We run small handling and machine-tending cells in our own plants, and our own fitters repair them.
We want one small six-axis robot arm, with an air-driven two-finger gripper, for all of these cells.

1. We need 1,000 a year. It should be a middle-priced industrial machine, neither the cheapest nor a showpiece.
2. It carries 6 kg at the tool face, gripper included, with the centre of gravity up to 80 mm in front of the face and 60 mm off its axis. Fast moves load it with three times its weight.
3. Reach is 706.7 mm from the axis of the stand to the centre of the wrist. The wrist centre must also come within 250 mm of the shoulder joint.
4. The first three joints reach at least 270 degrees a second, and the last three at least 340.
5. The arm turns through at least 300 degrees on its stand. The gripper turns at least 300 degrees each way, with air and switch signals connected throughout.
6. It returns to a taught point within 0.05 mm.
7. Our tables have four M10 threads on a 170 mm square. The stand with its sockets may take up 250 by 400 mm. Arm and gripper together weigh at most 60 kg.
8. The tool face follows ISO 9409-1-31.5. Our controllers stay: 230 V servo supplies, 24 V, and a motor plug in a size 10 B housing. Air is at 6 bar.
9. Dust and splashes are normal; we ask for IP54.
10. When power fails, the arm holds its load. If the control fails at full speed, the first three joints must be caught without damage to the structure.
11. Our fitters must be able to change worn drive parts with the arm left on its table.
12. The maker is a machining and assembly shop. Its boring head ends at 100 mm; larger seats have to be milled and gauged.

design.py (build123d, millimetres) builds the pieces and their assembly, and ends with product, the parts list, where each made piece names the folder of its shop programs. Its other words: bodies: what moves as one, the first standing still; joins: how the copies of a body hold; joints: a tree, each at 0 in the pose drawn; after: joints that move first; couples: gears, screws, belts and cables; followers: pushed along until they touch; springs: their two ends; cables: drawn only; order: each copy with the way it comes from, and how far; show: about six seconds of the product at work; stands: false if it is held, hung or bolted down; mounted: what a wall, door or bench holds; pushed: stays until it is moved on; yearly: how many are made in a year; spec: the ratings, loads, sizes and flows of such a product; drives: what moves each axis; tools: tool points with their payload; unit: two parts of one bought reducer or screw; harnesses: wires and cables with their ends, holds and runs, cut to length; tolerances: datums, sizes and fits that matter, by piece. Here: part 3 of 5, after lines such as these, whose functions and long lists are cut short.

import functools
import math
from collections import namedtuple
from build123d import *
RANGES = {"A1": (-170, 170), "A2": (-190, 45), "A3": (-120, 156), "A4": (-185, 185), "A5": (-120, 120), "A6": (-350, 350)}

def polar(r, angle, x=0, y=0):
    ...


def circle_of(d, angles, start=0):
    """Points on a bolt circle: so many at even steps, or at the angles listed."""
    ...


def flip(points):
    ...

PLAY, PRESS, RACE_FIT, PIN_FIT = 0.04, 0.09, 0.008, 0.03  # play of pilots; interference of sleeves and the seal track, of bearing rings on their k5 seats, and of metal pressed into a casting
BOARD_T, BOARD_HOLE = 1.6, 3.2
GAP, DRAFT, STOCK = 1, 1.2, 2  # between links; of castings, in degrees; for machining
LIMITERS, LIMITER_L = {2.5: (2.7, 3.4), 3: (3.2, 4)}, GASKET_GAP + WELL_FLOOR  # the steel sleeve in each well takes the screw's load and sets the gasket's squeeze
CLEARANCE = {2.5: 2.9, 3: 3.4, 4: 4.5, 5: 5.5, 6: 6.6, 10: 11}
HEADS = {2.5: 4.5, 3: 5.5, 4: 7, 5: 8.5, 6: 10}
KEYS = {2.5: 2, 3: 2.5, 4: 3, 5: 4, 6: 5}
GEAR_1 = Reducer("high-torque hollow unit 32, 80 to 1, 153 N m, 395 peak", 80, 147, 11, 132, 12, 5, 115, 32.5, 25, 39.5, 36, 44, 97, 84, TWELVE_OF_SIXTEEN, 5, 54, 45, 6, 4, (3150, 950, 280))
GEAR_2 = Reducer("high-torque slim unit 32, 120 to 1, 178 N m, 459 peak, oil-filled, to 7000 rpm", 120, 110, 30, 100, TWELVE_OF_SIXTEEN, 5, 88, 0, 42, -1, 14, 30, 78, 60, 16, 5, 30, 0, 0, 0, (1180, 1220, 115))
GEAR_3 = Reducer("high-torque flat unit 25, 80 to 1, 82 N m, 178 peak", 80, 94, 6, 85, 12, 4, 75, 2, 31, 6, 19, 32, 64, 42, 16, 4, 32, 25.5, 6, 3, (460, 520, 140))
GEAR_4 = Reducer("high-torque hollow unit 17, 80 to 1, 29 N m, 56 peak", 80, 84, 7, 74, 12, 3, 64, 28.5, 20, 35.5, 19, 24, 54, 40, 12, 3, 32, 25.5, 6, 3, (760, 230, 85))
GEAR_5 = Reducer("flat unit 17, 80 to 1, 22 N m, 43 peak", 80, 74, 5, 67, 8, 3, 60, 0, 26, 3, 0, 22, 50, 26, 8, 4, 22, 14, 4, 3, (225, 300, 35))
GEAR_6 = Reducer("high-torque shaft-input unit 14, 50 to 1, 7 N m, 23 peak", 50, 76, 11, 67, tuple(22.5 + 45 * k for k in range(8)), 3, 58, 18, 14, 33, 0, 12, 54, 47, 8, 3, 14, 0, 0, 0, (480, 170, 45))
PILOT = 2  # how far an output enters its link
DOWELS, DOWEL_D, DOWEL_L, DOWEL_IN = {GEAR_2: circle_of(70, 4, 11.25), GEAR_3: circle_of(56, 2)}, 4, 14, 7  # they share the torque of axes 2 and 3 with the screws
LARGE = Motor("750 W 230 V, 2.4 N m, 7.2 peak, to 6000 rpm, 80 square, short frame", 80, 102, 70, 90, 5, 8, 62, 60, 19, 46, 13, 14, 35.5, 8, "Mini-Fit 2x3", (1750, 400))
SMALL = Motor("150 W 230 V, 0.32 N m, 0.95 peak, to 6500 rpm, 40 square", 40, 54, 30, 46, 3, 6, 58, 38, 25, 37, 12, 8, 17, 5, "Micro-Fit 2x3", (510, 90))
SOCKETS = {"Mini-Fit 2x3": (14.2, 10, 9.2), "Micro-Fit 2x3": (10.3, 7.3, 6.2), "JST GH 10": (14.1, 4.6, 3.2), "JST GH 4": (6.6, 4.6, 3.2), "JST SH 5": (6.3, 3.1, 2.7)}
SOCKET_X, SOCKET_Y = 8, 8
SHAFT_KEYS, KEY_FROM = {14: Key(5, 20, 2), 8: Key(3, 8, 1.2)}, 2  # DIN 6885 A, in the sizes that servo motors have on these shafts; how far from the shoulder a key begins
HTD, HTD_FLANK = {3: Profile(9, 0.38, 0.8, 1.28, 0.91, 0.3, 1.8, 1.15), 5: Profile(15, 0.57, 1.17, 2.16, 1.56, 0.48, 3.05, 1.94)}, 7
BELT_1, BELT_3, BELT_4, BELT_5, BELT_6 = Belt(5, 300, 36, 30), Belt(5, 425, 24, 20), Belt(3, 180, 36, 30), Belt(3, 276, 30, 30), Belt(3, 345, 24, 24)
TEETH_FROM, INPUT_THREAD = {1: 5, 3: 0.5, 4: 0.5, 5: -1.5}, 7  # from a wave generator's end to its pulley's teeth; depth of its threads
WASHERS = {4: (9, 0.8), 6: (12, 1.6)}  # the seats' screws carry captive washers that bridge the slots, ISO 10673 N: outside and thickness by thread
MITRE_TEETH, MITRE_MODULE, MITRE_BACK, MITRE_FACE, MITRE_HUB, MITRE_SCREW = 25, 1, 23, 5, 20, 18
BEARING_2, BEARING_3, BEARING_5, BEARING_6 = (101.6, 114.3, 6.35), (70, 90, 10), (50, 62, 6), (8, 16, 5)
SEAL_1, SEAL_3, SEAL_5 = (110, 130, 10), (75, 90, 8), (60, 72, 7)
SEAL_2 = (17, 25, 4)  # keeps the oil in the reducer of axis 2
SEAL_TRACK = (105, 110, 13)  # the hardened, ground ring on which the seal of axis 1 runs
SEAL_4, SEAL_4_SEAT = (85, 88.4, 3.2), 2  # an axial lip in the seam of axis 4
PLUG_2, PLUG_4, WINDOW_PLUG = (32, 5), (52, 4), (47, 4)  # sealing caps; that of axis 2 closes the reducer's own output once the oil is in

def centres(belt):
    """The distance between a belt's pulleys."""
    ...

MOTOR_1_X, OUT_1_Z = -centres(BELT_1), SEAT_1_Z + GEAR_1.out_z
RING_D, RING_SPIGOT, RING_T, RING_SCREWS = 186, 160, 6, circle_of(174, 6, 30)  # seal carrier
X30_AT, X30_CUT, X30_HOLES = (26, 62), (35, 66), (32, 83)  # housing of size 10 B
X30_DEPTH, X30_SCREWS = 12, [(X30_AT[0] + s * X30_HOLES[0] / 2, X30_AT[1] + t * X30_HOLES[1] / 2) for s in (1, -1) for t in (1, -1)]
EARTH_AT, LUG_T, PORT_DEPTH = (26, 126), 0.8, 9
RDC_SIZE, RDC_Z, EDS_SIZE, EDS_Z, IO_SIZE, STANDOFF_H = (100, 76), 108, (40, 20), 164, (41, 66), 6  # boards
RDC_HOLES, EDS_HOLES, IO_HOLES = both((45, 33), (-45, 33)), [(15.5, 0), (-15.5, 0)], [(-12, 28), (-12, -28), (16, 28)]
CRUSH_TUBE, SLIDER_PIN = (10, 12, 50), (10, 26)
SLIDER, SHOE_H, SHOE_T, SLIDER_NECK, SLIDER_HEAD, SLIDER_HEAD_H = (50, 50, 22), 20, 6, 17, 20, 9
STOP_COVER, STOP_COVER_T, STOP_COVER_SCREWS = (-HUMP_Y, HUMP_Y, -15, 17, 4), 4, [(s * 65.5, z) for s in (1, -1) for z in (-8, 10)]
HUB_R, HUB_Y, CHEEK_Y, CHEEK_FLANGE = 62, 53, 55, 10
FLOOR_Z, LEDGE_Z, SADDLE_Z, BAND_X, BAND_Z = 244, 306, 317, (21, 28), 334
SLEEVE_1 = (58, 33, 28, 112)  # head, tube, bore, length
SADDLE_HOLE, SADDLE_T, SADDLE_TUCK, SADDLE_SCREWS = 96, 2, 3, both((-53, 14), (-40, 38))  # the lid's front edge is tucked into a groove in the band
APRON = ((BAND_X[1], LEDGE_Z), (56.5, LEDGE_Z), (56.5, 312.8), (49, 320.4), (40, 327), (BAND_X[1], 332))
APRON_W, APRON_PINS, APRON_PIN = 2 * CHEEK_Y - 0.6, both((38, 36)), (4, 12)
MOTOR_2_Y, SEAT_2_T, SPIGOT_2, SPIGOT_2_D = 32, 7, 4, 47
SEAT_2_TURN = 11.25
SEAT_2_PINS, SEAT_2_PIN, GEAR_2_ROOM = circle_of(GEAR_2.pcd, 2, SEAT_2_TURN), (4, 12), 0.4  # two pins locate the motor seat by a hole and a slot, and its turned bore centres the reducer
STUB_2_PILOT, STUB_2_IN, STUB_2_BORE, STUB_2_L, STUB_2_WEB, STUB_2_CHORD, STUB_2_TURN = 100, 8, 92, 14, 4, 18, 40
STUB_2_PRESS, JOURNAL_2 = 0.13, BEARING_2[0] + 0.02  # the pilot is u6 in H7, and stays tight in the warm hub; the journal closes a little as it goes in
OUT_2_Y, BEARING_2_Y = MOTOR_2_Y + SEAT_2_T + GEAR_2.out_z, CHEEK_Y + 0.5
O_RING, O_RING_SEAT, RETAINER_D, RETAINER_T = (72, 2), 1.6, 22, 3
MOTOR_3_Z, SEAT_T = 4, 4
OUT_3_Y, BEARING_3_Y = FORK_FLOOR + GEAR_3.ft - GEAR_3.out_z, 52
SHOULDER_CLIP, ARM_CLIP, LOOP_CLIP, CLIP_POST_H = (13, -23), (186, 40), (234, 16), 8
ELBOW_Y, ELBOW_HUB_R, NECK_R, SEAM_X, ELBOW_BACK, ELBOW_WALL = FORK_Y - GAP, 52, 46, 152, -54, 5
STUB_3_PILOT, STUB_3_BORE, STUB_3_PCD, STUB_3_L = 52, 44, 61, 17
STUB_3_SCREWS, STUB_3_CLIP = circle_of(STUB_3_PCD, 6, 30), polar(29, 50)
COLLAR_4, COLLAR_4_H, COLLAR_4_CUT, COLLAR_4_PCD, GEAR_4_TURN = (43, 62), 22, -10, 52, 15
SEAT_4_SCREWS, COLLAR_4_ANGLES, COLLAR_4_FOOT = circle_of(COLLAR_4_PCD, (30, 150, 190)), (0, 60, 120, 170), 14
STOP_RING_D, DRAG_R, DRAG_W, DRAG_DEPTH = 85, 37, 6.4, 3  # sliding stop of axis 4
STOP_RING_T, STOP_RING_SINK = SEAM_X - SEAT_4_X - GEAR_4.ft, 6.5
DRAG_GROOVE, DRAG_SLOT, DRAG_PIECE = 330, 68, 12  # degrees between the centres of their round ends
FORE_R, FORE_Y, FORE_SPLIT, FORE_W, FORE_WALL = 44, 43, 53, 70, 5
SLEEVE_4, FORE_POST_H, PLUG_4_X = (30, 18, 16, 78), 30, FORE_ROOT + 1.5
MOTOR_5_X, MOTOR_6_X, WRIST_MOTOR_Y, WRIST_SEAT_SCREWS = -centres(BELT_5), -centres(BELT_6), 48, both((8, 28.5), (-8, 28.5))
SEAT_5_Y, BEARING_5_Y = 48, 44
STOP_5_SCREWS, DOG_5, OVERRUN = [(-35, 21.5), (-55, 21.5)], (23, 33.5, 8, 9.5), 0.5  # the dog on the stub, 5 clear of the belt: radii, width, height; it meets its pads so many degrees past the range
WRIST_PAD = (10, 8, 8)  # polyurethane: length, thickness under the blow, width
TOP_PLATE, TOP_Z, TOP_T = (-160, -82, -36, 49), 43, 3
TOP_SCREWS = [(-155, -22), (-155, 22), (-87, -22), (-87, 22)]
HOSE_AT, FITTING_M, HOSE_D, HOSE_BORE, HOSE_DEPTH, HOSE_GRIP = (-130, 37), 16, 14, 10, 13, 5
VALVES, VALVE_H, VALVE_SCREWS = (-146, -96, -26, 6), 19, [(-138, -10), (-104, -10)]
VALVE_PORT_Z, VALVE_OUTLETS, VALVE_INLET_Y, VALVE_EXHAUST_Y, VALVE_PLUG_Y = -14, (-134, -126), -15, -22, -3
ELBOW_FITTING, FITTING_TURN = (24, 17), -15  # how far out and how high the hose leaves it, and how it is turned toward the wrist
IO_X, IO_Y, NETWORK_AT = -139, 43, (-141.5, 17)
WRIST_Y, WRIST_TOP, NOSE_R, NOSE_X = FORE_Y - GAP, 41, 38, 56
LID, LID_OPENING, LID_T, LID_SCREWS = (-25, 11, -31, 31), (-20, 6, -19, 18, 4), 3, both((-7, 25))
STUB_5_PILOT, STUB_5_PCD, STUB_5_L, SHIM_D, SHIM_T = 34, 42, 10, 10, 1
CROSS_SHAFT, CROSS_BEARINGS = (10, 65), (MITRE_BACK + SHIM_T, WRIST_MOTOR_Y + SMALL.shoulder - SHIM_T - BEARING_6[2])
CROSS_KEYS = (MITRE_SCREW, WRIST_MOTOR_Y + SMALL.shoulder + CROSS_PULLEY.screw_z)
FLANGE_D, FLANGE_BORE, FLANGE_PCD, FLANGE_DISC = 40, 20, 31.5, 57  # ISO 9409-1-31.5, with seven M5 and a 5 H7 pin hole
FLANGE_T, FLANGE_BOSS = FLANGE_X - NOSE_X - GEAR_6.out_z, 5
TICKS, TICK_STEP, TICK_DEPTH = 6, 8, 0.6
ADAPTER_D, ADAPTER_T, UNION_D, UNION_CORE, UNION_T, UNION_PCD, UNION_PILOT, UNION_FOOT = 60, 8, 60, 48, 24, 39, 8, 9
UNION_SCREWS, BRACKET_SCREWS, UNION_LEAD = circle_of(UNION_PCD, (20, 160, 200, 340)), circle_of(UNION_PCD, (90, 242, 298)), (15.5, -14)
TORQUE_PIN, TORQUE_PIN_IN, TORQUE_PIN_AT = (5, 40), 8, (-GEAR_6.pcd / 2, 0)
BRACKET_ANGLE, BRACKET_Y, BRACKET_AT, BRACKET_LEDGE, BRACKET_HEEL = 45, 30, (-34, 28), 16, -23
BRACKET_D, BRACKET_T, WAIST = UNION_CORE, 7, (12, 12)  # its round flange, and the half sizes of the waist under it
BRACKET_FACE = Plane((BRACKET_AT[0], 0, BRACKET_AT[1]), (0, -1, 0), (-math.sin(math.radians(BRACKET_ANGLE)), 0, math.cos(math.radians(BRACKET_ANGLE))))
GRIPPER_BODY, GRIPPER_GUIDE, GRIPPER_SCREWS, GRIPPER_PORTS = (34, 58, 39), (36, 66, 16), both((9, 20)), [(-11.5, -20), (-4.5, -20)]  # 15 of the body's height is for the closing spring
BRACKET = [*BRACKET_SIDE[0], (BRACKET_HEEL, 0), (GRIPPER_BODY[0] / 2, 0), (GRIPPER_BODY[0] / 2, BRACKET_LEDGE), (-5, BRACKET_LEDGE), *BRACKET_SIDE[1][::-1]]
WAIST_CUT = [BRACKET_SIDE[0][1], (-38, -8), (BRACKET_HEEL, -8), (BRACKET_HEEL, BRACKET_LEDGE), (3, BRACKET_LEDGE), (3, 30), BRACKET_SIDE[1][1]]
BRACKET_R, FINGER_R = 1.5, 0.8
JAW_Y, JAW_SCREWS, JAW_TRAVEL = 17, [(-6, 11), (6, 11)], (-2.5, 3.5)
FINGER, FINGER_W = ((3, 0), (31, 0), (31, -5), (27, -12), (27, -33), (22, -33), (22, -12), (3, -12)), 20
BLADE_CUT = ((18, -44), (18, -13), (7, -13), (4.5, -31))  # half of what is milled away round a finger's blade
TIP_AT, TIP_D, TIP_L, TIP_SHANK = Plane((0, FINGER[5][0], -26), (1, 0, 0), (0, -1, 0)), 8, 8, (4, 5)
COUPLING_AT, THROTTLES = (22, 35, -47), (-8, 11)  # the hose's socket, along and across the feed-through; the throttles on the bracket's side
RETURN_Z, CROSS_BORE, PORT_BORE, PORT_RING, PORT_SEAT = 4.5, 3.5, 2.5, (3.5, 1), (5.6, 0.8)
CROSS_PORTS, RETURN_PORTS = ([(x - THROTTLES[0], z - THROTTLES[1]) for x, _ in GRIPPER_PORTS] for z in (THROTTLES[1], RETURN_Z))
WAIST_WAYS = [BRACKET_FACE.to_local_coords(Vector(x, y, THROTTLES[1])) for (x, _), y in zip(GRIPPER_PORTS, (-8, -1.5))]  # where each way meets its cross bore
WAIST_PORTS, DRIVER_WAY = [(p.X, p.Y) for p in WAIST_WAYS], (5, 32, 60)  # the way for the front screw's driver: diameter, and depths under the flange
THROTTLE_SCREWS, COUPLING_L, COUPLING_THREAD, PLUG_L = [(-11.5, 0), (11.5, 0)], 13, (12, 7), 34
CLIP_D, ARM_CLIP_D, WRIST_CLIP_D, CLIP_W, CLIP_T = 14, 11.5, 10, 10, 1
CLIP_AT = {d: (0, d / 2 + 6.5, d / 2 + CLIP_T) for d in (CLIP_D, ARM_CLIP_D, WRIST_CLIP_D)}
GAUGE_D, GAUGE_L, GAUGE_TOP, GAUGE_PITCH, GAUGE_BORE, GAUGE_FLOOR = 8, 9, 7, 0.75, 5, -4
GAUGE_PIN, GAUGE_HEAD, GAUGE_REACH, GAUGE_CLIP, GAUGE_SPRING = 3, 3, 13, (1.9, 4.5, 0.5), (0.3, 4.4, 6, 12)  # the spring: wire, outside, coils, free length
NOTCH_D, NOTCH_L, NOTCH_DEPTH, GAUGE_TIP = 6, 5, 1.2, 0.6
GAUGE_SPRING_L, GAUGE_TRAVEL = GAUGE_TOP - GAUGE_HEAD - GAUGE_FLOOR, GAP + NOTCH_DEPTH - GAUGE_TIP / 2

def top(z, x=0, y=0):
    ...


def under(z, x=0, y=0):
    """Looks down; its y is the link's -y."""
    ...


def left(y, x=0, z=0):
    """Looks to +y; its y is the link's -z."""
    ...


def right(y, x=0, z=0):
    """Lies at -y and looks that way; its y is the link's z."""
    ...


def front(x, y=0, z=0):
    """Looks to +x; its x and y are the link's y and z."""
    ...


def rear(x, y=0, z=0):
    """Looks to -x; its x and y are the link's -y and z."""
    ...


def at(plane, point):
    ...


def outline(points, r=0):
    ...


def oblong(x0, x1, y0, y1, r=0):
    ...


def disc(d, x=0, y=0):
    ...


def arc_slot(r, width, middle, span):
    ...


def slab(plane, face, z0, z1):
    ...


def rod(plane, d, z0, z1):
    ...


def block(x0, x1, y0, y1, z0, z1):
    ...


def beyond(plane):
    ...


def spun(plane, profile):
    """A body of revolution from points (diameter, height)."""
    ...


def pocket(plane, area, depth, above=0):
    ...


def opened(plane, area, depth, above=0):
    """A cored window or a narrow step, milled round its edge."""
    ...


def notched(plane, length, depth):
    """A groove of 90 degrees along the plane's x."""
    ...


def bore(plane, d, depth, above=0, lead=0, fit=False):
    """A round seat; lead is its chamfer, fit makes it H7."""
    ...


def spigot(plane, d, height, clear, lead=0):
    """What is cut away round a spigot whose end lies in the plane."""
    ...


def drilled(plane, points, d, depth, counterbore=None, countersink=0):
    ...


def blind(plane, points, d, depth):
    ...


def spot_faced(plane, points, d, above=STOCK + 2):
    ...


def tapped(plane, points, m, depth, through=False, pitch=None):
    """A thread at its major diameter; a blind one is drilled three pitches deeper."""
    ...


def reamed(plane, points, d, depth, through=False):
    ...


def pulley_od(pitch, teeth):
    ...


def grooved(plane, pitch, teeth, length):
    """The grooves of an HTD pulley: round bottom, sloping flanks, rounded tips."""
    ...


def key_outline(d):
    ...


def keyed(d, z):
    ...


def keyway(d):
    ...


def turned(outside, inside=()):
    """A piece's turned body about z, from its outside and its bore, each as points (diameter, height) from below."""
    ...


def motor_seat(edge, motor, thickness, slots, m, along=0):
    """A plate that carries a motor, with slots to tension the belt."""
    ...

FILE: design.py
def make_wrist_motor_seat():
    half = [(20, 20), (15, 22), (15, 34), (-15, 34), (-15, 22), (-20, 20)]
    return motor_seat(outline(half + flip(half)[::-1], 2.5), SMALL, SEAT_T, WRIST_SEAT_SCREWS, 4)


def pad_plane():
    """Where the dog of axis 5 meets a pad: the origin at its flank's outer end, y into the pad."""
    angle = RANGES["A5"][1] + OVERRUN
    return Plane(polar(DOG_5[2] / 2, angle + 90, *polar(DOG_5[1], angle)), polar(1, angle), (0, 0, 1))


def make_a5_stop_block():  # one on each side of the belt
    length, thickness, _ = WRIST_PAD
    seat = [tuple(pad_plane().from_local_coords(p))[:2] for p in ((-length, thickness), (0.8, thickness), (0.8, thickness - 3), (4.5, thickness - 3))]
    with BuildPart() as stop:
        with BuildSketch():
            add(outline([*seat, (-62.5, seat[-1][1]), (-62.5, seat[0][1])], 0.7))
            with Locations(*STOP_5_SCREWS):
                Circle(CLEARANCE[6] / 2, mode=Mode.SUBTRACT)
        extrude(amount=WRIST_PAD[2])
    return stop.part


def slider_casting():
    end, high, face = (size / 2 for size in SLIDER)
    chin = high - SLIDER_HEAD_H
    with BuildPart() as slider:
        with BuildSketch(top(-face)):
            add(oblong(-end, end, -high, SHOE_H - high, 2))
        extrude(amount=SHOE_T)
        with BuildSketch(top(SHOE_T - face)):
            flank = [(SLIDER_NECK / 2, -high), (SLIDER_NECK / 2, chin - 5), (SLIDER_HEAD / 2, chin - 1.5), (SLIDER_HEAD / 2, high)]
            add(outline([*flank, *((-x, y) for x, y in flank[::-1])], 1))
        extrude(amount=SLIDER[2] - SHOE_T)
    return slider.part


def make_a1_stop_slider():  # its shoe runs in the base's track; its head is wider than its neck, and so passes over the lug's tooth
    with BuildPart() as slider:
        add(slider_casting())
        with BuildPart(mode=Mode.SUBTRACT):
            drilled(front(SLIDER_NECK / 2, (SHOE_H - SLIDER[1]) / 2, SHOE_T / 2), [(0, 0)], SLIDER_PIN[0], SLIDER_NECK)
    return slider.part


def make_a1_crush_tube():
    return make_ring(*CRUSH_TUBE)

def make_a1_stop_cover():
    with BuildPart() as plate:
        with BuildSketch():
            add(oblong(*STOP_COVER))
            with Locations(*STOP_COVER_SCREWS):
                Circle(CLEARANCE[4] / 2, mode=Mode.SUBTRACT)
        extrude(amount=STOP_COVER_T)
    return plate.part


def make_a5_stop_pad():
    with BuildPart() as pad:
        Box(*WRIST_PAD)
    return pad.part


def make_column_apron():
    with BuildPart() as apron:
        with BuildSketch(right(0)):
            add(outline(APRON))
        extrude(amount=APRON_W / 2, both=True)
        with BuildPart(mode=Mode.SUBTRACT):
            blind(under(LEDGE_Z), APRON_PINS, APRON_PIN[0] - 0.1, APRON_PIN[1] / 2 + 1)
    return apron.part


def make_drag_stop():
    with BuildPart() as piece:
        extrude(arc_slot(DRAG_R, DRAG_W - 0.5, 90, DRAG_PIECE), 2 * DRAG_DEPTH, (0, 0, 1))
    return piece.part


def saddle_outline():
    half = [(BAND_X[0] + SADDLE_TUCK - 0.3, 53), (-28, 53), (-50, 40), (-59, 18)]
    return outline(half + flip(half)[::-1], 4)


def make_saddle_lid():
    with BuildPart() as lid:
        with BuildSketch():
            add(saddle_outline())
            with Locations(*SADDLE_SCREWS):
                Circle(CLEARANCE[3] / 2, mode=Mode.SUBTRACT)
        extrude(amount=SADDLE_T)
    return lid.part


def top_outline(play=0):
    return oblong(*(v + s * play for v, s in zip(TOP_PLATE, (-1, 1, -1, 1))), 10 + play)


def make_interface_plate():
    with BuildPart() as plate:
        extrude(top_outline(), TOP_T, (0, 0, 1))
        with BuildPart(mode=Mode.SUBTRACT):
            drilled(top(TOP_T), TOP_SCREWS + VALVE_SCREWS, CLEARANCE[3], TOP_T, countersink=6.8)
            tapped(top(TOP_T), [HOSE_AT], FITTING_M, TOP_T, through=True, pitch=1)
            tapped(top(TOP_T), [NETWORK_AT], 10, TOP_T, through=True, pitch=0.75)
    return plate.part


def lid_outline(play=0):
    return oblong(*(v + s * play for v, s in zip(LID, (-1, 1, -1, 1))), 8 + play)


def make_wrist_lid():  # the mitre gears are greased through it
    with BuildPart() as lid:
        extrude(lid_outline(), LID_T, (0, 0, 1))
        with BuildPart(mode=Mode.SUBTRACT):
            drilled(top(LID_T), LID_SCREWS, CLEARANCE[3], LID_T, countersink=6.8)
    return lid.part


def bare_board(size, holes):
    with BuildPart() as board:
        with BuildSketch():
            Rectangle(*size)
            with Locations(*holes):
                Circle(BOARD_HOLE / 2, mode=Mode.SUBTRACT)
        extrude(amount=BOARD_T)
    return board.part


def make_resolver_board():
    return bare_board(RDC_SIZE, RDC_HOLES)


def make_memory_board():
    return bare_board(EDS_SIZE, EDS_HOLES)


def make_io_board():
    return bare_board(IO_SIZE, IO_HOLES)


# ================================================================ turned pieces
def make_seal_carrier():
    pilot, high = RING_SPIGOT - 4 * PLAY, 2 * RING_T
    with BuildPart() as ring:
        turned([(pilot - 1, 0), (pilot, 0.5), (pilot, RING_T), (RING_D, RING_T), (RING_D, high - 0.5), (RING_D - 1, high)],
               [(SEAL_1[1] - 6, 0), (SEAL_1[1] - 6, high - SEAL_1[2]), (SEAL_1[1], high - SEAL_1[2]), (SEAL_1[1], high - 0.8), (SEAL_1[1] + 1, high)])
        with BuildPart(mode=Mode.SUBTRACT):
            drilled(top(high), RING_SCREWS, CLEARANCE[4], RING_T, countersink=9)
    return ring.part


def make_a2_motor_seat():
    d, half = GEAR_2.od - 2 * PLAY, SEAT_2_PIN[0] / 2 + 0.01
    with BuildPart() as seat:
        turned([(d - 1, 0), (d, 0.5), (d, SEAT_2_T - 0.5), (d - 1, SEAT_2_T)],
               [(LARGE.pilot + 1, 0), (LARGE.pilot, 0.5), (LARGE.pilot, SEAT_2_T - O_RING_SEAT), (O_RING[0] + 2 * O_RING[1], SEAT_2_T - O_RING_SEAT), (O_RING[0] + 2 * O_RING[1], SEAT_2_T)])
        with BuildPart(mode=Mode.SUBTRACT):
            drilled(top(SEAT_2_T), circle_of(GEAR_2.pcd, GEAR_2.n), CLEARANCE[GEAR_2.m], SEAT_2_T)
            tapped(top(SEAT_2_T), circle_of(LARGE.pcd, 4, 45), LARGE.m, SEAT_2_T, through=True)
            reamed(top(SEAT_2_T), SEAT_2_PINS[:1], SEAT_2_PIN[0], SEAT_2_T, through=True)
            pocket(at(top(SEAT_2_T), SEAT_2_PINS[1]), oblong(-2.6, 2.6, -half, half, 1.8).rotate(Axis.Z, SEAT_2_TURN), SEAT_2_T + 0.3)
    return seat.part


def make_a4_motor_collar():
    inside, outside = COLLAR_4
    with BuildPart() as collar:
        turned([(outside - 1, 0), (outside, 0.5), (outside, COLLAR_4_H - 0.5), (outside - 1, COLLAR_4_H)], [(inside, 0), (inside, COLLAR_4_H)])
        with BuildPart(mode=Mode.SUBTRACT):
            pocket(right(outside / 2), oblong(-38, 38, -2, COLLAR_4_H + 2, 7.2), outside / 2 + COLLAR_4_CUT)
            drilled(under(0), flip(circle_of(COLLAR_4_PCD, COLLAR_4_ANGLES)), CLEARANCE[3], COLLAR_4_H, (6, COLLAR_4_H - COLLAR_4_FOOT))
            tapped(under(0), flip(SEAT_4_SCREWS), 4, 9)
    return collar.part


def make_wave_retainer():
    with BuildPart() as washer:
        turned([(RETAINER_D, 0), (RETAINER_D, RETAINER_T - 0.5), (RETAINER_D - 1, RETAINER_T)], [(CLEARANCE[5], 0), (CLEARANCE[5], RETAINER_T)])
    return washer.part


def input_pulley(gear, belt, first, counterbore=None):
    """Centred on a wave generator's end at z = 0; its teeth begin at first."""
    od, high = pulley_od(belt.pitch, belt.driven), first + HTD[belt.pitch].width
    rim, hole = round(od + 5), gear.bore or 6
    with BuildPart() as pulley:
        turned([(rim, -2.5), (rim, first), (od, first), (od, high)], [(gear.in_d + 0.6, -2.5), (gear.in_d, -2.2), (gear.in_d, 0), (hole, 0), (hole, high)])
        with BuildPart(mode=Mode.SUBTRACT):
            grooved(top(high), belt.pitch, belt.driven, high - first)
            drilled(top(high), circle_of(gear.in_pcd, gear.in_n), CLEARANCE[gear.in_m], high, counterbore)
    return pulley.part


def make_a1_input_pulley():
    return input_pulley(GEAR_1, BELT_1, TEETH_FROM[1])


def make_a3_input_pulley():
    return input_pulley(GEAR_3, BELT_3, TEETH_FROM[3])


def make_a4_input_pulley():
    return input_pulley(GEAR_4, BELT_4, TEETH_FROM[4])


def make_a5_input_pulley():
    return input_pulley(GEAR_5, BELT_5, TEETH_FROM[5], (6, 3))


def make_a1_cable_sleeve():  # its collar is shut in between column and reducer
    head, tube, hole, length = SLEEVE_1
    under_head = OUT_1_Z + 1 - FLOOR_Z
    with BuildPart() as sleeve:
        turned([(tube - 1, -length), (tube, 0.5 - length), (tube, under_head), (head + 4, under_head), (head + 4, under_head + 2), (head + PRESS, under_head + 2), (head + PRESS, -1), (head - 1, 0)],
               [(hole + 2, -length), (hole, 2 - length), (hole, -14), (head - 8, 0)])
    return sleeve.part


def make_a3_cable_sleeve():
    d, barb, length = STUB_3_BORE + PRESS, STUB_3_BORE + 0.8, STUB_3_L + 8.2
    with BuildPart() as sleeve:
        turned([(d - 1, -length - 2.5), (barb, -length - 1), (barb, -length), (d, -length), (d, 0), (STUB_3_BORE + 4, 0), (STUB_3_BORE + 4, 5)],
               [(STUB_3_BORE - 3, -length - 2.5), (STUB_3_BORE - 5, -length), (STUB_3_BORE - 5, 1), (STUB_3_BORE + 1, 5)])
    return sleeve.part


def make_a4_cable_sleeve():  # its collar is shut in between forearm and reducer
    head, tube, hole, length = SLEEVE_4
    with BuildPart() as sleeve:
        turned([(tube, -length), (tube, -6.6), (head + 3, -6.6), (head + 3, -5), (head + PIN_FIT, -5), (head + PIN_FIT, -1), (head - 1, 0)], [(hole + 1, -length), (hole, 1 - length), (hole, -5), (head - 4, 0)])
    return sleeve.part


def round_dog():
    """What is milled from the stub's rim, so that its dog is left standing."""
    inner, outer, width, _ = DOG_5
    with BuildSketch(mode=Mode.PRIVATE) as room:
        Circle(outer + 8)
        Circle(inner - 7, mode=Mode.SUBTRACT)
        add(oblong(0, 2 * outer, -width / 2, width / 2), mode=Mode.SUBTRACT)
        fillet(room.vertices(), 7.2)
    return room.face()


def make_a2_stub_shaft():  # pressed into the hub; what is left of its end wall carries the cable's clip
    pilot, shoulder, web = STUB_2_PILOT + STUB_2_PRESS, BEARING_2_Y - HUB_Y, STUB_2_L - STUB_2_WEB
    with BuildSketch(mode=Mode.PRIVATE) as way_out:
        Circle(STUB_2_BORE / 2)
        add(oblong(-HUB_R, HUB_R, -HUB_R, -STUB_2_CHORD), mode=Mode.SUBTRACT)
        fillet(way_out.vertices(), 7.2)
    with BuildPart() as stub:
        turned([(pilot - 1, -STUB_2_IN), (pilot, 1 - STUB_2_IN), (pilot, 0), (BEARING_2[0] + 3.4, 0), (BEARING_2[0] + 3.4, shoulder), (JOURNAL_2, shoulder), (JOURNAL_2, web + 1), (BEARING_2[0] - 4, STUB_2_L)],
               [(STUB_2_BORE + 4, -STUB_2_IN), (STUB_2_BORE, 2 - STUB_2_IN), (STUB_2_BORE, web), (2 * STUB_2_CHORD - 2, web), (2 * STUB_2_CHORD - 2, STUB_2_L)])
        with BuildPart(mode=Mode.SUBTRACT):
            pocket(top(STUB_2_L), way_out.face(), STUB_2_WEB + 0.5)
            tapped(top(STUB_2_L), [SHOULDER_CLIP], 4, STUB_2_WEB, through=True)
    return stub.part


def make_a3_stub_shaft():
    pilot, seat = STUB_3_PILOT - PLAY, BEARING_3_Y + BEARING_3[2] - ELBOW_Y
    with BuildPart() as stub:
        turned([(pilot - 1, -8), (pilot, -7.5), (pilot, 0), (BEARING_3[0] - 1, 0), (BEARING_3[0] + RACE_FIT, 1), (BEARING_3[0] + RACE_FIT, seat), (BEARING_3[0] + 5, seat), (BEARING_3[0] + 5, STUB_3_L)],
               [(STUB_3_BORE, -8), (STUB_3_BORE, STUB_3_L - 0.5), (STUB_3_BORE + 1, STUB_3_L)])
        with BuildPart(mode=Mode.SUBTRACT):
            drilled(top(STUB_3_L), STUB_3_SCREWS, CLEARANCE[4], STUB_3_L, (7.4, 4))
            tapped(top(STUB_3_L), [STUB_3_CLIP], 4, 9.2)
    return stub.part


def make_a5_stub_shaft():  # it also carries the cross shaft of axis 6
    pilot, seat, race, width = STUB_5_PILOT - PLAY, BEARING_5_Y + BEARING_5[2] - WRIST_Y, BEARING_6[1] - RACE_FIT, BEARING_6[2]
    low, high = CROSS_BEARINGS[0] - WRIST_Y, CROSS_BEARINGS[1] + width - WRIST_Y
    clear, crest = FORE_SPLIT + 0.8 - WRIST_Y, STUB_5_L + DOG_5[3]
    with BuildPart() as stub:
        turned([(pilot - 1, low), (pilot, low + 0.5), (pilot, 0), (BEARING_5[0] - 1, 0), (BEARING_5[0] + RACE_FIT, 1), (BEARING_5[0] + RACE_FIT, seat), (BEARING_5[0] + 3, seat),
                (BEARING_5[0] + 3, seat + 0.5), (BEARING_5[1] - 2, seat + 0.5), (BEARING_5[1] - 2, clear), (2 * DOG_5[1], clear), (2 * DOG_5[1], crest)],
               [(race + 0.6, low), (race, low + 0.3), (race, low + width), (race - 2, low + width), (race - 2, high - width), (race, high - width), (race, high - 0.3), (race + 0.6, high),
                (2 * DOG_5[0], high), (2 * DOG_5[0], crest)])
        with BuildPart(mode=Mode.SUBTRACT):
            drilled(top(STUB_5_L), circle_of(STUB_5_PCD, 6, 30), CLEARANCE[3], STUB_5_L, (6, 3.5))
            pocket(top(crest), round_dog(), DOG_5[3])
    return stub.part


def make_cross_shaft():
    d, (low, high) = BEARING_6[0], CROSS_SHAFT
    with BuildPart() as shaft:
        turned([(d - 1, low), (d, low + 0.5), (d, high - 0.5), (d - 1, high)])
        with BuildPart(mode=Mode.SUBTRACT):
            for z in CROSS_KEYS:
                keyed(d, z)
    return shaft.part


def make_stop_ring():
    d = STOP_RING_D - 0.2
    with BuildPart() as ring:
        turned([(d - 1, 0), (d, 0.5), (d, STOP_RING_T)], [(GEAR_4.body + 1, 0), (GEAR_4.body + 0.2, 0.4), (GEAR_4.body + 0.2, STOP_RING_T)])
        with BuildPart(mode=Mode.SUBTRACT):
            drilled(top(STOP_RING_T), circle_of(GEAR_4.pcd, GEAR_4.n, GEAR_4_TURN), CLEARANCE[3], STOP_RING_T, (6, STOP_RING_SINK))
            pocket(top(STOP_RING_T), arc_slot(DRAG_R, DRAG_W, 90, DRAG_GROOVE), DRAG_DEPTH)
    return ring.part


def make_gauge_cartridge():  # pressed into its link; the probe screws onto its fine thread
    shank, relief = GAUGE_D + PIN_FIT, GAUGE_D - 1.2
    with BuildPart() as gauge:
        turned([(GAUGE_D - 0.6, -GAUGE_L), (shank, 0.8 - GAUGE_L), (shank, 0), (10, 0), (10, 1.5), (relief, 1.5), (relief, 2.8), (GAUGE_D, 2.8), (GAUGE_D, GAUGE_TOP - 0.6), (relief, GAUGE_TOP)],
               [(GAUGE_PIN, -GAUGE_L), (GAUGE_PIN, GAUGE_FLOOR), (GAUGE_BORE, GAUGE_FLOOR), (GAUGE_BORE, GAUGE_TOP)])
    return gauge.part


def make_gauge_pin():  # guided at its shank and at its head
    shank, head, tip, neck = GAUGE_PIN - 0.03, GAUGE_BORE - PLAY, GAP - GAUGE_REACH, GAUGE_TOP - GAUGE_HEAD
    groove = [(shank, -GAUGE_L - GAUGE_CLIP[2]), (GAUGE_CLIP[0], -GAUGE_L - GAUGE_CLIP[2]), (GAUGE_CLIP[0], 0.05 - GAUGE_L), (shank, 0.05 - GAUGE_L)]
    with BuildPart() as pin:
        turned([(GAUGE_TIP, tip), (shank, tip + (shank - GAUGE_TIP) / 2), *groove, (shank, neck), (head, neck), (head, GAUGE_TOP)])
    return pin.part


def make_gauge_spring():
    wire, outside, _, _ = GAUGE_SPRING
    with BuildPart() as spring:
        turned([(outside, 0), (outside, GAUGE_SPRING_L)], [(outside - 2 * wire, 0), (outside - 2 * wire, GAUGE_SPRING_L)])
    return spring.part


def make_gauge_notch():
    d = NOTCH_D + PIN_FIT
    with BuildPart() as plug:
        turned([(NOTCH_D - 0.4, -NOTCH_L), (d, 0.5 - NOTCH_L), (d, 0)])
        with BuildPart(mode=Mode.SUBTRACT):
            notched(top(0), NOTCH_D + 1, NOTCH_DEPTH)
    return plug.part


def make_tool_flange():
    holes, pilot = circle_of(FLANGE_PCD, 8, 90), FLANGE_BORE - PLAY
    with BuildPart() as flange:
        turned([(pilot - 0.6, -FLANGE_T - PILOT), (pilot, 0.3 - FLANGE_T - PILOT), (pilot, -FLANGE_T), (FLANGE_DISC, -FLANGE_T), (FLANGE_DISC, -FLANGE_BOSS), (FLANGE_D, -FLANGE_BOSS), (FLANGE_D, -0.5), (FLANGE_D - 1, 0)],
               [(0, -FLANGE_T - PILOT), (0, -5), (FLANGE_BORE, -5), (FLANGE_BORE, -0.5), (FLANGE_BORE + 1, 0)])
        with BuildPart(mode=Mode.SUBTRACT):
            reamed(top(0), holes[:1], 5, 6)
            tapped(top(0), holes[1:], 5, FLANGE_T, through=True)
            drilled(top(-FLANGE_BOSS), circle_of(GEAR_6.out_pcd, GEAR_6.out_n), CLEARANCE[3], FLANGE_T - FLANGE_BOSS, (6, 2))
            notched(Plane((0, FLANGE_DISC / 2, -(FLANGE_T + FLANGE_BOSS) / 2), (0, 0, 1), (0, 1, 0)), FLANGE_T - FLANGE_BOSS + 1, TICK_DEPTH)  # zero mark of axis 6
    return flange.part


def make_tool_adapter():
    pilot = FLANGE_BORE - PLAY
    with BuildPart() as adapter:
        turned([(pilot - 1, -4), (pilot, -3.5), (pilot, 0), (ADAPTER_D - 2, 0), (ADAPTER_D, 1), (ADAPTER_D, ADAPTER_T - 1), (ADAPTER_D - 2, ADAPTER_T)],
               [(0, -4), (0, ADAPTER_T - 2.5), (FLANGE_BORE, ADAPTER_T - 2.5), (FLANGE_BORE, ADAPTER_T - 0.4), (FLANGE_BORE + 0.8, ADAPTER_T)])
        with BuildPart(mode=Mode.SUBTRACT):
            drilled(top(ADAPTER_T), circle_of(FLANGE_PCD, 4, 45), CLEARANCE[5], ADAPTER_T, (9.2, 5))
            pocket(top(ADAPTER_T, 0, FLANGE_PCD / 2), oblong(-2.51, 2.51, -3, 3, 2.3), ADAPTER_T + 0.3)  # a slot, so that the flange's pin sets only the angle
            tapped(top(ADAPTER_T), UNION_SCREWS, 4, ADAPTER_T, through=True)
    return adapter.part


PORT_FACES = ((under(0), flip(GRIPPER_PORTS)), (BRACKET_FACE, WAIST_PORTS), (right(BRACKET_Y, *THROTTLES), CROSS_PORTS + RETURN_PORTS))


def make_angle_bracket():
    side, (way_d, way_from, way_to) = right(BRACKET_Y, *THROTTLES), DRIVER_WAY
    with BuildPart() as bracket:
        with BuildSketch(right(0)):
            add(outline(BRACKET, BRACKET_R))
        extrude(amount=BRACKET_Y, both=True)
        with BuildPart(mode=Mode.SUBTRACT):  # waist, flange and screws
            pocket(left(BRACKET_Y), outline(flip(WAIST_CUT), 4.2), BRACKET_Y - WAIST[1])
            pocket(right(BRACKET_Y), outline(WAIST_CUT, 4.2), BRACKET_Y - WAIST[1])
            spigot(BRACKET_FACE, BRACKET_D, BRACKET_T + 0.5, 82)
            reamed(BRACKET_FACE, [(0, 0)], UNION_PILOT, 2 * PILOT)
            drilled(BRACKET_FACE, BRACKET_SCREWS, CLEARANCE[4], BRACKET_T)
            pocket(at(BRACKET_FACE, (-UNION_LEAD[0], UNION_LEAD[1])), oblong(-10, 2.5, -2.5, 2.5, 2.3), BRACKET_T + 0.5)  # for the gripper's lead
            spot_faced(-at(BRACKET_FACE.offset(-way_from), BRACKET_SCREWS[0]), [(0, 0)], way_d, way_to - way_from)
            drilled(under(0), GRIPPER_SCREWS, CLEARANCE[4], BRACKET_LEDGE)
            tapped(side, THROTTLE_SCREWS, 3, 6)
        with BuildPart(mode=Mode.SUBTRACT):  # air ways
            for knee, port in zip(WAIST_WAYS, CROSS_PORTS):
                blind(BRACKET_FACE, [(knee.X, knee.Y)], CROSS_BORE, 0.5 - knee.Z)
                blind(side, [port], CROSS_BORE - 0.3, BRACKET_Y - knee.X + 0.5)
            blind(side, RETURN_PORTS, CROSS_BORE, BRACKET_Y + GRIPPER_PORTS[0][1] + 2)
            blind(under(0), flip(GRIPPER_PORTS), PORT_BORE, RETURN_Z)
            for face, ports in PORT_FACES:
                spot_faced(face.offset(-PORT_SEAT[1]), ports, *PORT_SEAT)
    return bracket.part


def make_finger():
    with BuildPart() as finger:
        with BuildSketch(front(0)):
            add(outline(FINGER, FINGER_R))
        extrude(amount=FINGER_W / 2, both=True)
        with BuildPart(mode=Mode.SUBTRACT):
            drilled(under(FINGER[-1][1]), flip(JAW_SCREWS), CLEARANCE[3], -FINGER[-1][1], (6, 5))
            opened(left(FINGER[3][0]), outline(flip([*BLADE_CUT, *((-x, z) for x, z in BLADE_CUT[::-1])]), 4.2), TIP_SHANK[1] + 0.5)
            reamed(left(FINGER[3][0], 0, TIP_AT.origin.Z), [(0, 0)], *TIP_SHANK, through=True)
    return finger.part


def make_finger_tip():
    shank, length = TIP_SHANK[0] + PIN_FIT, TIP_SHANK[1]
    with BuildPart() as tip:
        turned([(shank - 0.8, -length), (shank, 0.4 - length), (shank, 0), (TIP_D, 0), (TIP_D, TIP_L - 2.5), (TIP_D - 1.2, TIP_L - 1), (TIP_D - 4, TIP_L)])
    return tip.part


# ================================================================ bought pieces
@functools.cache
def make_screw(size):
    standard, m, length = size.split()[0], *map(float, size.split("M")[1].split("x"))
    if standard == "ISO10644":  # a cap screw that bears through its captive washer
        outside, thickness = WASHERS[m]
        with BuildPart() as screw:
            with Locations((0, 0, thickness)):
                add(make_screw(cap(m, length)))
            add(rod(Plane.XY, outside, 0, thickness))
        return screw.part
    tip, shank = [(0, -length), (0.77 * m, -length), (m, 0.12 * m - length)], [(m, 0)]
    head = {"ISO4762": [*shank, (HEADS.get(m), 0), (HEADS.get(m), 0.9 * m), (HEADS.get(m, 0) * 0.9, m), (0, m)],
            "ISO7380": [*shank, (1.9 * m, 0), (1.9 * m, 0.08 * m), (1.7 * m, 0.24 * m), (1.3 * m, 0.43 * m), (0.9 * m, 0.55 * m), (0, 0.55 * m)],
            "ISO10642": [(m, -0.62 * m), (2.24 * m, 0), (0, 0)], "ISO4026": [*shank, (0, 0)]}[standard]
    key = KEYS[m] if standard == "ISO4762" else m / 2 if standard == "ISO4026" else m / 2 + (0.5 if m < 6 else 1)
    with BuildPart() as screw:
        add(spun(Plane.XY, tip + head))
        with BuildSketch(top(head[-1][1])):
            RegularPolygon(key / 2, 6, major_radius=False)
        extrude(amount=-0.4 * m, mode=Mode.SUBTRACT)
    return screw.part


def make_e_clip():
    groove, outside, thickness = GAUGE_CLIP
    with BuildPart() as clip:
        with BuildSketch():
            Circle(outside / 2)
            Circle(groove / 2, mode=Mode.SUBTRACT)
            add(oblong(0, outside, -0.8, 0.8), mode=Mode.SUBTRACT)
        extrude(amount=thickness)
    return clip.part


def make_nut(m):
    with BuildPart() as nut:
        with BuildSketch():
            RegularPolygon(HEADS[m] / 2, 6, major_radius=False)
            Circle(m / 2, mode=Mode.SUBTRACT)
        extrude(amount=0.8 * m)
    return nut.part


@functools.cache
def make_pin(d, length):
    with BuildPart() as pin:
        turned([(0.8 * d, 0), (d, 0.1 * d), (d, length - 0.1 * d), (0.8 * d, length)])
    return pin.part


def make_spring_pin(d, length):
    with BuildPart() as pin:
        turned([(d - 1, 0), (d + PIN_FIT, 1.5), (d + PIN_FIT, length - 1.5), (d - 1, length)], [(d - 2, 0), (d - 2, length)])
        add(block(0, d, -0.4, 0.4, 0, length), mode=Mode.SUBTRACT)
    return pin.part


@functools.cache
def make_limiter(m):
    (inside, outside), length = LIMITERS[m], LIMITER_L
    with BuildPart() as sleeve:
        turned([(outside + PIN_FIT, -length), (outside + PIN_FIT, 0)], [(inside, -length), (inside, 0)])
        add(block(0, outside, -0.15, 0.15, -length, 0), mode=Mode.SUBTRACT)
    return sleeve.part


@functools.cache
def make_ring(inside, outside, width):
    with BuildPart() as ring:
        turned([(outside, 0), (outside, width)], [(inside, 0), (inside, width)])
    return ring.part


def ball_track(size, d, half):
    return [(d + rise, size[2] / 2 + s * half) for rise, s in ((0, -1), (1.4, -1), (1.4, 1), (0, 1)) if size != BEARING_6]


def make_inner_ring(size):
    d, outside, width = size
    land = d + 0.33 * (outside - d)
    with BuildPart() as ring:
        turned([(land, 0), *ball_track(size, land, 1.5), (land, width)], [(d, 0), (d, width)])
    return ring.part


def make_outer_ring(size):
    """With its balls and shields, which lie a little below its faces."""
    d, outside, width = size
    shields, land = d + 0.33 * (outside - d) + 0.1, outside - 0.33 * (outside - d)
    with BuildPart() as ring:
        turned([(outside, 0), (outside, width)], [(land, 0), (land, 0.3), (shields, 0.3), *ball_track(size, shields, 1.45), (shields, width - 0.3), (land, width - 0.3), (land, width)])
    return ring.part


def make_shaft_seal(size):
    d, outside, width = size
    with BuildPart() as seal:
        add(spun(Plane.XY, [(outside, 0), (outside, width), (d + 1.5, width), (d, width / 2), (d, 2), (d + 3, 2), (d + 4, width - 1.5), (outside - 3, width - 1.5), (outside - 3, 0)]))
    return seal.part


def make_seal_track():
    d, outside, width = SEAL_TRACK
    with BuildPart() as ring:
        turned([(outside, 0), (outside, width - 2), (outside - 1.5, width)], [(d, 0), (d, width)])
    return ring.part


def make_lip_seal():
    d, outside, high = SEAL_4
    with BuildPart() as seal:
        add(spun(Plane.XY, [(d, 0), (outside, 0), (outside, SEAL_4_SEAT - 0.4), (d + 1.6, SEAL_4_SEAT - 0.4), (outside, high - 0.2), (outside - 0.6, high), (d, SEAL_4_SEAT - 0.2)]))
    return seal.part


def make_sealing_cap(size):
    d, width = size
    with BuildPart() as cap:
        turned([(d, 0), (d, width)], [(d - 4, 0), (d - 4, width - 2), (0, width - 2), (0, width)])
    return cap.part


@functools.cache
def make_o_ring(size):
    with BuildPart() as ring:
        Torus(sum(size) / 2, size[1] / 2)
    return ring.part


@functools.cache
def make_standoff(m, length, stud):
    with BuildPart() as post:
        with BuildSketch():
            RegularPolygon(HEADS[m] / 2, 6, major_radius=False)
        extrude(amount=length)
        add(rod(Plane.XY, m, -stud, 0))
        add(rod(top(length), m, -min(length - 2, 10), 0), mode=Mode.SUBTRACT)
    return post.part


def make_buffer(size):
    with BuildPart() as buffer:
        turned([(size.m, -size.stud), (size.m, 0), (size.d, 0), (size.d, size.high - 2), (size.d - 4, size.high)])
    return buffer.part


@functools.cache
def make_clip(d):
    """A P-clip: its screw at the origin, the cable along x."""
    with BuildPart() as clip:
        with BuildSketch(front(0)):
            add(oblong(-5, CLIP_AT[d][1], 0, 2 * CLIP_T))
            with Locations(CLIP_AT[d][1:]):
                Circle(d / 2 + CLIP_T)
                Circle(d / 2, mode=Mode.SUBTRACT)
        extrude(amount=CLIP_W / 2, both=True)
        Hole(CLEARANCE[4] / 2)
    return clip.part

def make_gear_housing(g):
    with BuildPart() as case:
        turned([(g.body - 1, -g.depth), (g.body, 0.5 - g.depth), (g.body, g.out_z - 3.5), (g.body - 1, g.out_z - 3)], [(g.shaft + 0.2, -g.depth), (g.shaft + 0.2, 2), (g.out_d + 0.2, 2), (g.out_d + 0.2, g.out_z - 3)])
        add(make_ring(g.body - 2, g.od, g.ft))
        if g is GEAR_2:  # the spigot that centres it in the motor seat holds its oil seal
            turned([(LARGE.pilot - 1, -SEAL_2[2]), (LARGE.pilot - 0.02, 0.5 - SEAL_2[2]), (LARGE.pilot - 0.02, 0)], [(SEAL_2[1] + 1, -SEAL_2[2]), (SEAL_2[1], 0.5 - SEAL_2[2]), (SEAL_2[1], 0)])
        with BuildPart(mode=Mode.SUBTRACT):
            drilled(top(g.ft), circle_of(g.pcd, g.n), CLEARANCE[g.m], g.ft, (6, 3) if g is GEAR_6 else None)
            if g is GEAR_4:
                drilled(under(-g.depth), flip(circle_of(COLLAR_4_PCD, COLLAR_4_ANGLES, -GEAR_4_TURN)), 3, 8)
            if g is GEAR_6:
                drilled(top(g.ft), [TORQUE_PIN_AT], TORQUE_PIN[0], TORQUE_PIN_IN)
                for x, y in circle_of(g.od, [90 - TICK_STEP * k for k in range(TICKS)]):
                    notched(Plane((x, y, g.ft / 2 + 1), (0, 0, 1), (x, y, 0)), g.ft, TICK_DEPTH)
    return case.part


def make_gear_output(g):
    hole = FLANGE_BORE if g is GEAR_6 else g.shaft + 0.2 if g.bore else 12
    with BuildPart() as output:
        turned([(g.out_d, 2.1), (g.out_d, g.out_z - 0.4), (g.out_d - 0.8, g.out_z)], [(g.shaft + 0.2, 2.1), (g.shaft + 0.2, 10), (hole, 10.5), (hole, g.out_z)])
        if g is GEAR_2:  # the spigot that centres it in the column holds the sealing cap
            turned([(SPIGOT_2_D - PLAY, g.out_z), (SPIGOT_2_D - PLAY, g.out_z + SPIGOT_2 - 1), (SPIGOT_2_D - 2, g.out_z + SPIGOT_2)], [(hole, g.out_z), (hole, g.out_z + SPIGOT_2)])
        with BuildPart(mode=Mode.SUBTRACT):
            if g is GEAR_2:
                bore(top(g.out_z + SPIGOT_2), *PLUG_2, lead=0.5)
            drilled(top(g.out_z), circle_of(g.out_pcd, g.out_n), g.out_m, 2 * g.out_m)
            if g in DOWELS:
                drilled(top(g.out_z), DOWELS[g], DOWEL_D + 0.02, DOWEL_IN + 1)
    return output.part


def make_wave_generator(g):
    end = LARGE.length - SEAT_2_T + 0.5 if g is GEAR_2 else g.out_z - 1 if g.bore else 9.5
    collar = [(g.in_d, -g.in_z), (g.in_d, -g.depth - 0.1), (g.shaft, -g.depth - 0.1)] if g.in_d > g.shaft else [(g.shaft, -g.in_z)]
    with BuildPart() as shaft:
        turned([*collar, (g.shaft, end)], [(g.bore, -g.in_z), (g.bore, end)])
        if g is GEAR_6:
            add(rod(Plane.XY, BEARING_6[0], -g.in_z - 12, -g.in_z))
        with BuildPart(mode=Mode.SUBTRACT):
            if g is GEAR_6:
                keyed(BEARING_6[0], MITRE_SCREW - NOSE_X)
            elif g is GEAR_2:
                keyway(g.bore)
            else:
                drilled(under(-g.in_z), circle_of(g.in_pcd, g.in_n), g.in_m, INPUT_THREAD)
    return shaft.part


def socket_room(plane, plug):
    wide, high, deep = SOCKETS[plug]
    return slab(plane, oblong(-wide / 2, wide / 2, -high / 2, high / 2), -deep, 0)


def socket_z(motor):
    return -motor.frame - motor.brake - motor.cap / 2


def key_z(motor):
    return motor.shoulder + KEY_FROM + SHAFT_KEYS[motor.shaft].length / 2


@functools.cache
def make_motor(motor):
    h, tail = motor.side / 2, -motor.frame - motor.brake
    with BuildPart() as case:
        with BuildSketch():
            Rectangle(motor.side, motor.side)
            Circle(motor.corner / 2, mode=Mode.INTERSECT)
        extrude(amount=-motor.frame)
        with BuildSketch(top(-motor.flange)):  # room for the screws' heads
            with PolarLocations(motor.pcd / 2 + 5, 4, 45):
                SlotCenterToCenter(10, HEADS[motor.m] + 1.5)
        extrude(amount=-motor.frame, mode=Mode.SUBTRACT)
        add([rod(Plane.XY, motor.pilot - 0.02, 0, 2.5), rod(Plane.XY, motor.brake_d, tail, -motor.frame), rod(top(tail), motor.cap_d, -motor.cap, 0) - beyond(front(SOCKET_X))])
        with BuildPart(mode=Mode.SUBTRACT):
            drilled(top(0), circle_of(motor.pcd, 4, 45), CLEARANCE[motor.m], motor.flange)
            turned([(h + 0.2, 5.9 - motor.frame), (h + 0.2, -11.9), (motor.shaft + 3.2, -11.9), (motor.shaft + 3.2, 3)])
            add([socket_room(front(SOCKET_X, SOCKET_Y, socket_z(motor)), motor.plug), socket_room(front(SOCKET_X, -SOCKET_Y, socket_z(motor)), "JST GH 10")])
    return case.part


@functools.cache
def make_rotor(motor):
    h, d = motor.side / 2, motor.shaft
    with BuildPart() as rotor:
        turned([(h, 6 - motor.frame), (h, -12), (d + 3, -12), (d + 3, motor.shoulder), (d, motor.shoulder), (d, motor.length - 0.5), (d - 1, motor.length)])
        with BuildPart(mode=Mode.SUBTRACT):
            keyed(d, key_z(motor))
            if motor is LARGE:
                drilled(top(motor.length), [(0, 0)], 5, 11)
    return rotor.part


@functools.cache
def make_key(d):
    with BuildPart() as key:
        extrude(key_outline(d), SHAFT_KEYS[d].width)
        chamfer(key.faces().sort_by(Axis.Z)[0].edges() + key.faces().sort_by(Axis.Z)[-1].edges(), 0.2)
    return key.part


@functools.cache
def make_motor_pulley(p):
    od, low, high = pulley_od(p.pitch, p.teeth), p.hub + p.flange, p.hub + p.flange + p.face
    with BuildPart() as pulley:
        for d, z0, z1 in ((p.hub_d, 0, p.hub), (p.flange_d, p.hub, low), (od, low, high), (p.flange_d, high, high + p.flange)):
            if d:
                turned([(d, z0), (d, z1)], [(p.bore, z0), (p.bore, z1)])
        with BuildPart(mode=Mode.SUBTRACT):
            grooved(top(high), p.pitch, p.teeth, p.face)
            add(rod(front(0, 0, p.screw_z), p.m, 0, od))
            keyway(p.bore)
    return pulley.part


def make_belt(belt, turned_by=0):
    """Round the driven pulley at the origin and the motor's on the x axis."""
    form, c = HTD[belt.pitch], centres(belt)
    r1, r2 = (n * belt.pitch / math.tau for n in (belt.driven, belt.motor))
    a = math.acos((r1 - r2) / c)
    wrap, run = r1 * (math.pi - a), c * math.sin(a)
    half = wrap + run + r2 * a

    def spot(s, h):
        s, side = (abs(s), math.copysign(1, s)) if s <= half else (2 * half - s, -1)
        along = min(max(s - wrap, 0), run) / run
        turn = math.pi - s / r1 if s < wrap else a - max(s - wrap - run, 0) / r2
        r = r1 + (r2 - r1) * along + h
        return (c * along + r * math.cos(turn), side * r * math.sin(turn))

    count, phase = belt.length // belt.pitch, turned_by * belt.driven / 360 % 1
    tooth = [(u * form.tooth_w, -form.land - v * form.tooth) for u, v in ((-0.5, 0), (-0.17, 1), (0.17, 1), (0.5, 0))]
    with BuildPart() as loop:
        with BuildSketch():
            with BuildLine():
                ends = [spot(s, form.back) for s in (-wrap, 0, wrap, wrap + run, half, 2 * half - wrap - run)]
                ThreePointArc(*ends[:3]), Line(*ends[2:4]), ThreePointArc(*ends[3:]), Line(ends[5], ends[0])
            make_face()
            add(outline([spot(2 * half * (k + phase) / count + u, h + 0.03) for k in range(count) for u, h in tooth]), mode=Mode.SUBTRACT)
        extrude(amount=form.width / 2, both=True)
    return loop.part


@functools.cache
def make_mitre_gear():
    """Its cone's apex at the origin, its back at MITRE_BACK."""
    r, lean, m = MITRE_TEETH * MITRE_MODULE / 2, math.sqrt(0.5), MITRE_MODULE
    cone, pressure = r / lean, math.radians(20)
    toe = 1 - MITRE_FACE / cone

    def flank(h):
        """Radius at unit height, and half the tooth's angle, at h above the pitch cone."""
        roll = math.acos(min(cone * math.cos(pressure) / (cone + h), 1))
        half = (math.pi * m / 2 - 0.12) / (2 * cone) + math.tan(pressure) - pressure - math.tan(roll) + roll
        return (r + h * lean) / (r - h * lean), math.degrees(half / lean)

    side = [flank(h * m) for h in (-1.25, -0.4, 0.3, 1.1)]
    teeth = [polar(q, 360 * k / MITRE_TEETH + s * a) for k in range(MITRE_TEETH) for s in (-1, 1) for q, a in side[::-s]]
    tip, root = (2 * (r + m * lean), r - m * lean), (2 * (r - 2.5 * m * lean), r + 2.5 * m * lean)
    with BuildPart() as gear:
        turned([(root[0] * toe, root[1] * toe - 1), (tip[0] * toe, tip[1] * toe), tip, root], [(8, root[1] * toe - 1), (8, root[1])])
        add(Solid.make_loft([Wire.make_polygon([(x * z, y * z, z) for x, y in teeth]) for z in (7, 16)], ruled=True), mode=Mode.INTERSECT)
        turned([(MITRE_HUB, root[1]), (MITRE_HUB, MITRE_BACK)], [(8, root[1]), (8, MITRE_BACK)])
        with BuildPart(mode=Mode.SUBTRACT):
            add(rod(front(0, 0, MITRE_SCREW), 3, 0, MITRE_HUB))
            keyway(BEARING_6[0])
    return gear.part


def make_round_socket(m, barrel, high, inside, plug=None):
    """A panel socket that screws into its wall, whose outside lies on z = 0."""
    with BuildPart() as socket:
        with BuildSketch():
            RegularPolygon(m / 2 + 1.2, 6, major_radius=False)
        extrude(amount=3)
        turned([(m, -inside), (m, 0), (barrel, 1), (barrel, high)], [(0, -inside), (0, 3), (barrel - 3, 3), (barrel - 3, high)])
        if plug:
            add(socket_room(under(-inside), plug), mode=Mode.SUBTRACT)
    return socket.part


def make_flush_socket():
    """Screwed into the interface plate from below; its mouth lies on z = 0."""
    with BuildPart() as socket:
        with BuildSketch(top(-TOP_T)):
            RegularPolygon(6, 6, major_radius=False)
            Circle(4.5, mode=Mode.SUBTRACT)
        extrude(amount=-3)
        turned([(10, -PORT_DEPTH), (10, 0)], [(0, -PORT_DEPTH), (0, -5.5), (8, -5.5), (8, 0)])
        add(socket_room(under(-PORT_DEPTH), "JST SH 5"), mode=Mode.SUBTRACT)
    return socket.part


def make_motor_socket():
    with BuildPart() as socket:
        with BuildSketch():
            RectangleRounded(43, 93, 4)
            with GridLocations(*X30_HOLES, 2, 2):
                Circle(CLEARANCE[4] / 2, mode=Mode.SUBTRACT)
        extrude(amount=4)
        with BuildSketch():
            RectangleRounded(43, 73, 4)
        extrude(amount=28)
        with BuildSketch(top(28)):
            RectangleRounded(36, 66, 2)
        extrude(amount=-8, mode=Mode.SUBTRACT)
        with BuildSketch():
            RectangleRounded(X30_CUT[0] - 1, X30_CUT[1] - 1, 3)
        extrude(amount=-X30_DEPTH)
        with BuildSketch(top(16)):  # locking lever
            add(outline([(-4, 36.5), (26, 36.5), (26, -36.5), (-4, -36.5), (-4, -38), (30, -38), (30, 38), (-4, 38)]))
        extrude(amount=9)
    return socket.part


def make_valve_island():
    """Hangs under z = 0: a manifold with three valves side by side, of which two are spare and plugged."""
    x0, x1, y0, y1 = VALVES
    with BuildPart() as island:
        add([block(x0, x1, y0, y1, -9, 0), block(x0, x0 + 26, y0, y1, -VALVE_H, 0), *(block(x0, x1, y0 + 0.3 + 10.7 * k, y0 + 10.3 + 10.7 * k, -VALVE_H, 0) for k in range(3))])
        with BuildPart(mode=Mode.SUBTRACT):
            drilled(top(0), VALVE_SCREWS, 3, 6)
            drilled(left(y1, 0, VALVE_PORT_Z), [(x, 0) for x in VALVE_OUTLETS], 3, 6)
            drilled(rear(x0, 0, VALVE_PORT_Z), [(-VALVE_INLET_Y, 0), (-VALVE_EXHAUST_Y, 0)], 3, 6)
            add(socket_room(rear(x0, VALVE_PLUG_Y, VALVE_PORT_Z), "JST GH 4"))
    return island.part


def make_hose_elbow():
    """Screwed in along z; the hose leaves along y."""
    bend = ELBOW_FITTING[1] - 4
    knee = Axis((0, bend, 4), (-1, 0, 0))
    with BuildPart() as elbow:
        with BuildSketch():
            RegularPolygon(10.5, 6, major_radius=False)
        extrude(amount=4)
        add(rod(Plane.XY, FITTING_M, -TOP_T - 1, 0))
        add(Solid.revolve(top(4) * disc(17), 90, knee))
        add(rod(left(0, 0, ELBOW_FITTING[1]), 17.5, bend, ELBOW_FITTING[0]))
        add(rod(left(ELBOW_FITTING[0], 0, ELBOW_FITTING[1]), HOSE_D, -HOSE_DEPTH, 0), mode=Mode.SUBTRACT)
        add([rod(Plane.XY, HOSE_BORE, -TOP_T - 1, 4), Solid.revolve(top(4) * disc(HOSE_BORE), 90, knee), rod(left(0, 0, ELBOW_FITTING[1]), HOSE_BORE, bend, ELBOW_FITTING[0])], mode=Mode.SUBTRACT)
    return elbow.part


def make_hose_socket():
    m, length = COUPLING_THREAD
    with BuildPart() as socket:
        turned([(m, -length), (m, 0), (16.5, 0), (16.5, COUPLING_L)], [(0, -length), (0, COUPLING_L - 7), (12, COUPLING_L - 7), (12, COUPLING_L)])
        with BuildSketch():
            RegularPolygon(8.5, 6, major_radius=False)
        extrude(amount=4)
    return socket.part


def make_hose_plug():
    with BuildPart() as plug:
        turned([(12, -6), (12, 0), (18, 0), (18, 9), (16, 10), (16, 14), (19, 15), (19, PLUG_L)], [(0, -6), (0, PLUG_L - HOSE_DEPTH), (HOSE_D, PLUG_L - HOSE_DEPTH), (HOSE_D, PLUG_L)])
        add(spun(right(0, 0, PLUG_L - 5), [(0, 9), (4, 9), (4, 11), (8, 11), (8, 16), (6, 18), (0, 18)]))  # knob of its hose clamp
    return plug.part


def make_throttle_block():
    with BuildPart() as valve:
        with BuildSketch():
            RectangleRounded(32, 20, 3)
        extrude(amount=12)
        for y in (-5, 5):
            add(spun(top(12, 0, y), [(0, 0), (5, 0), (5, 2), (8, 2), (8, 6), (0, 6)]))
        with BuildPart(mode=Mode.SUBTRACT):
            drilled(top(12), THROTTLE_SCREWS, CLEARANCE[3], 12, (6, 9))
            drilled(under(0), flip(CROSS_PORTS + RETURN_PORTS), PORT_BORE, 3)
    return valve.part


UNION_PORT = front(COUPLING_AT[1], COUPLING_AT[2], COUPLING_AT[0])
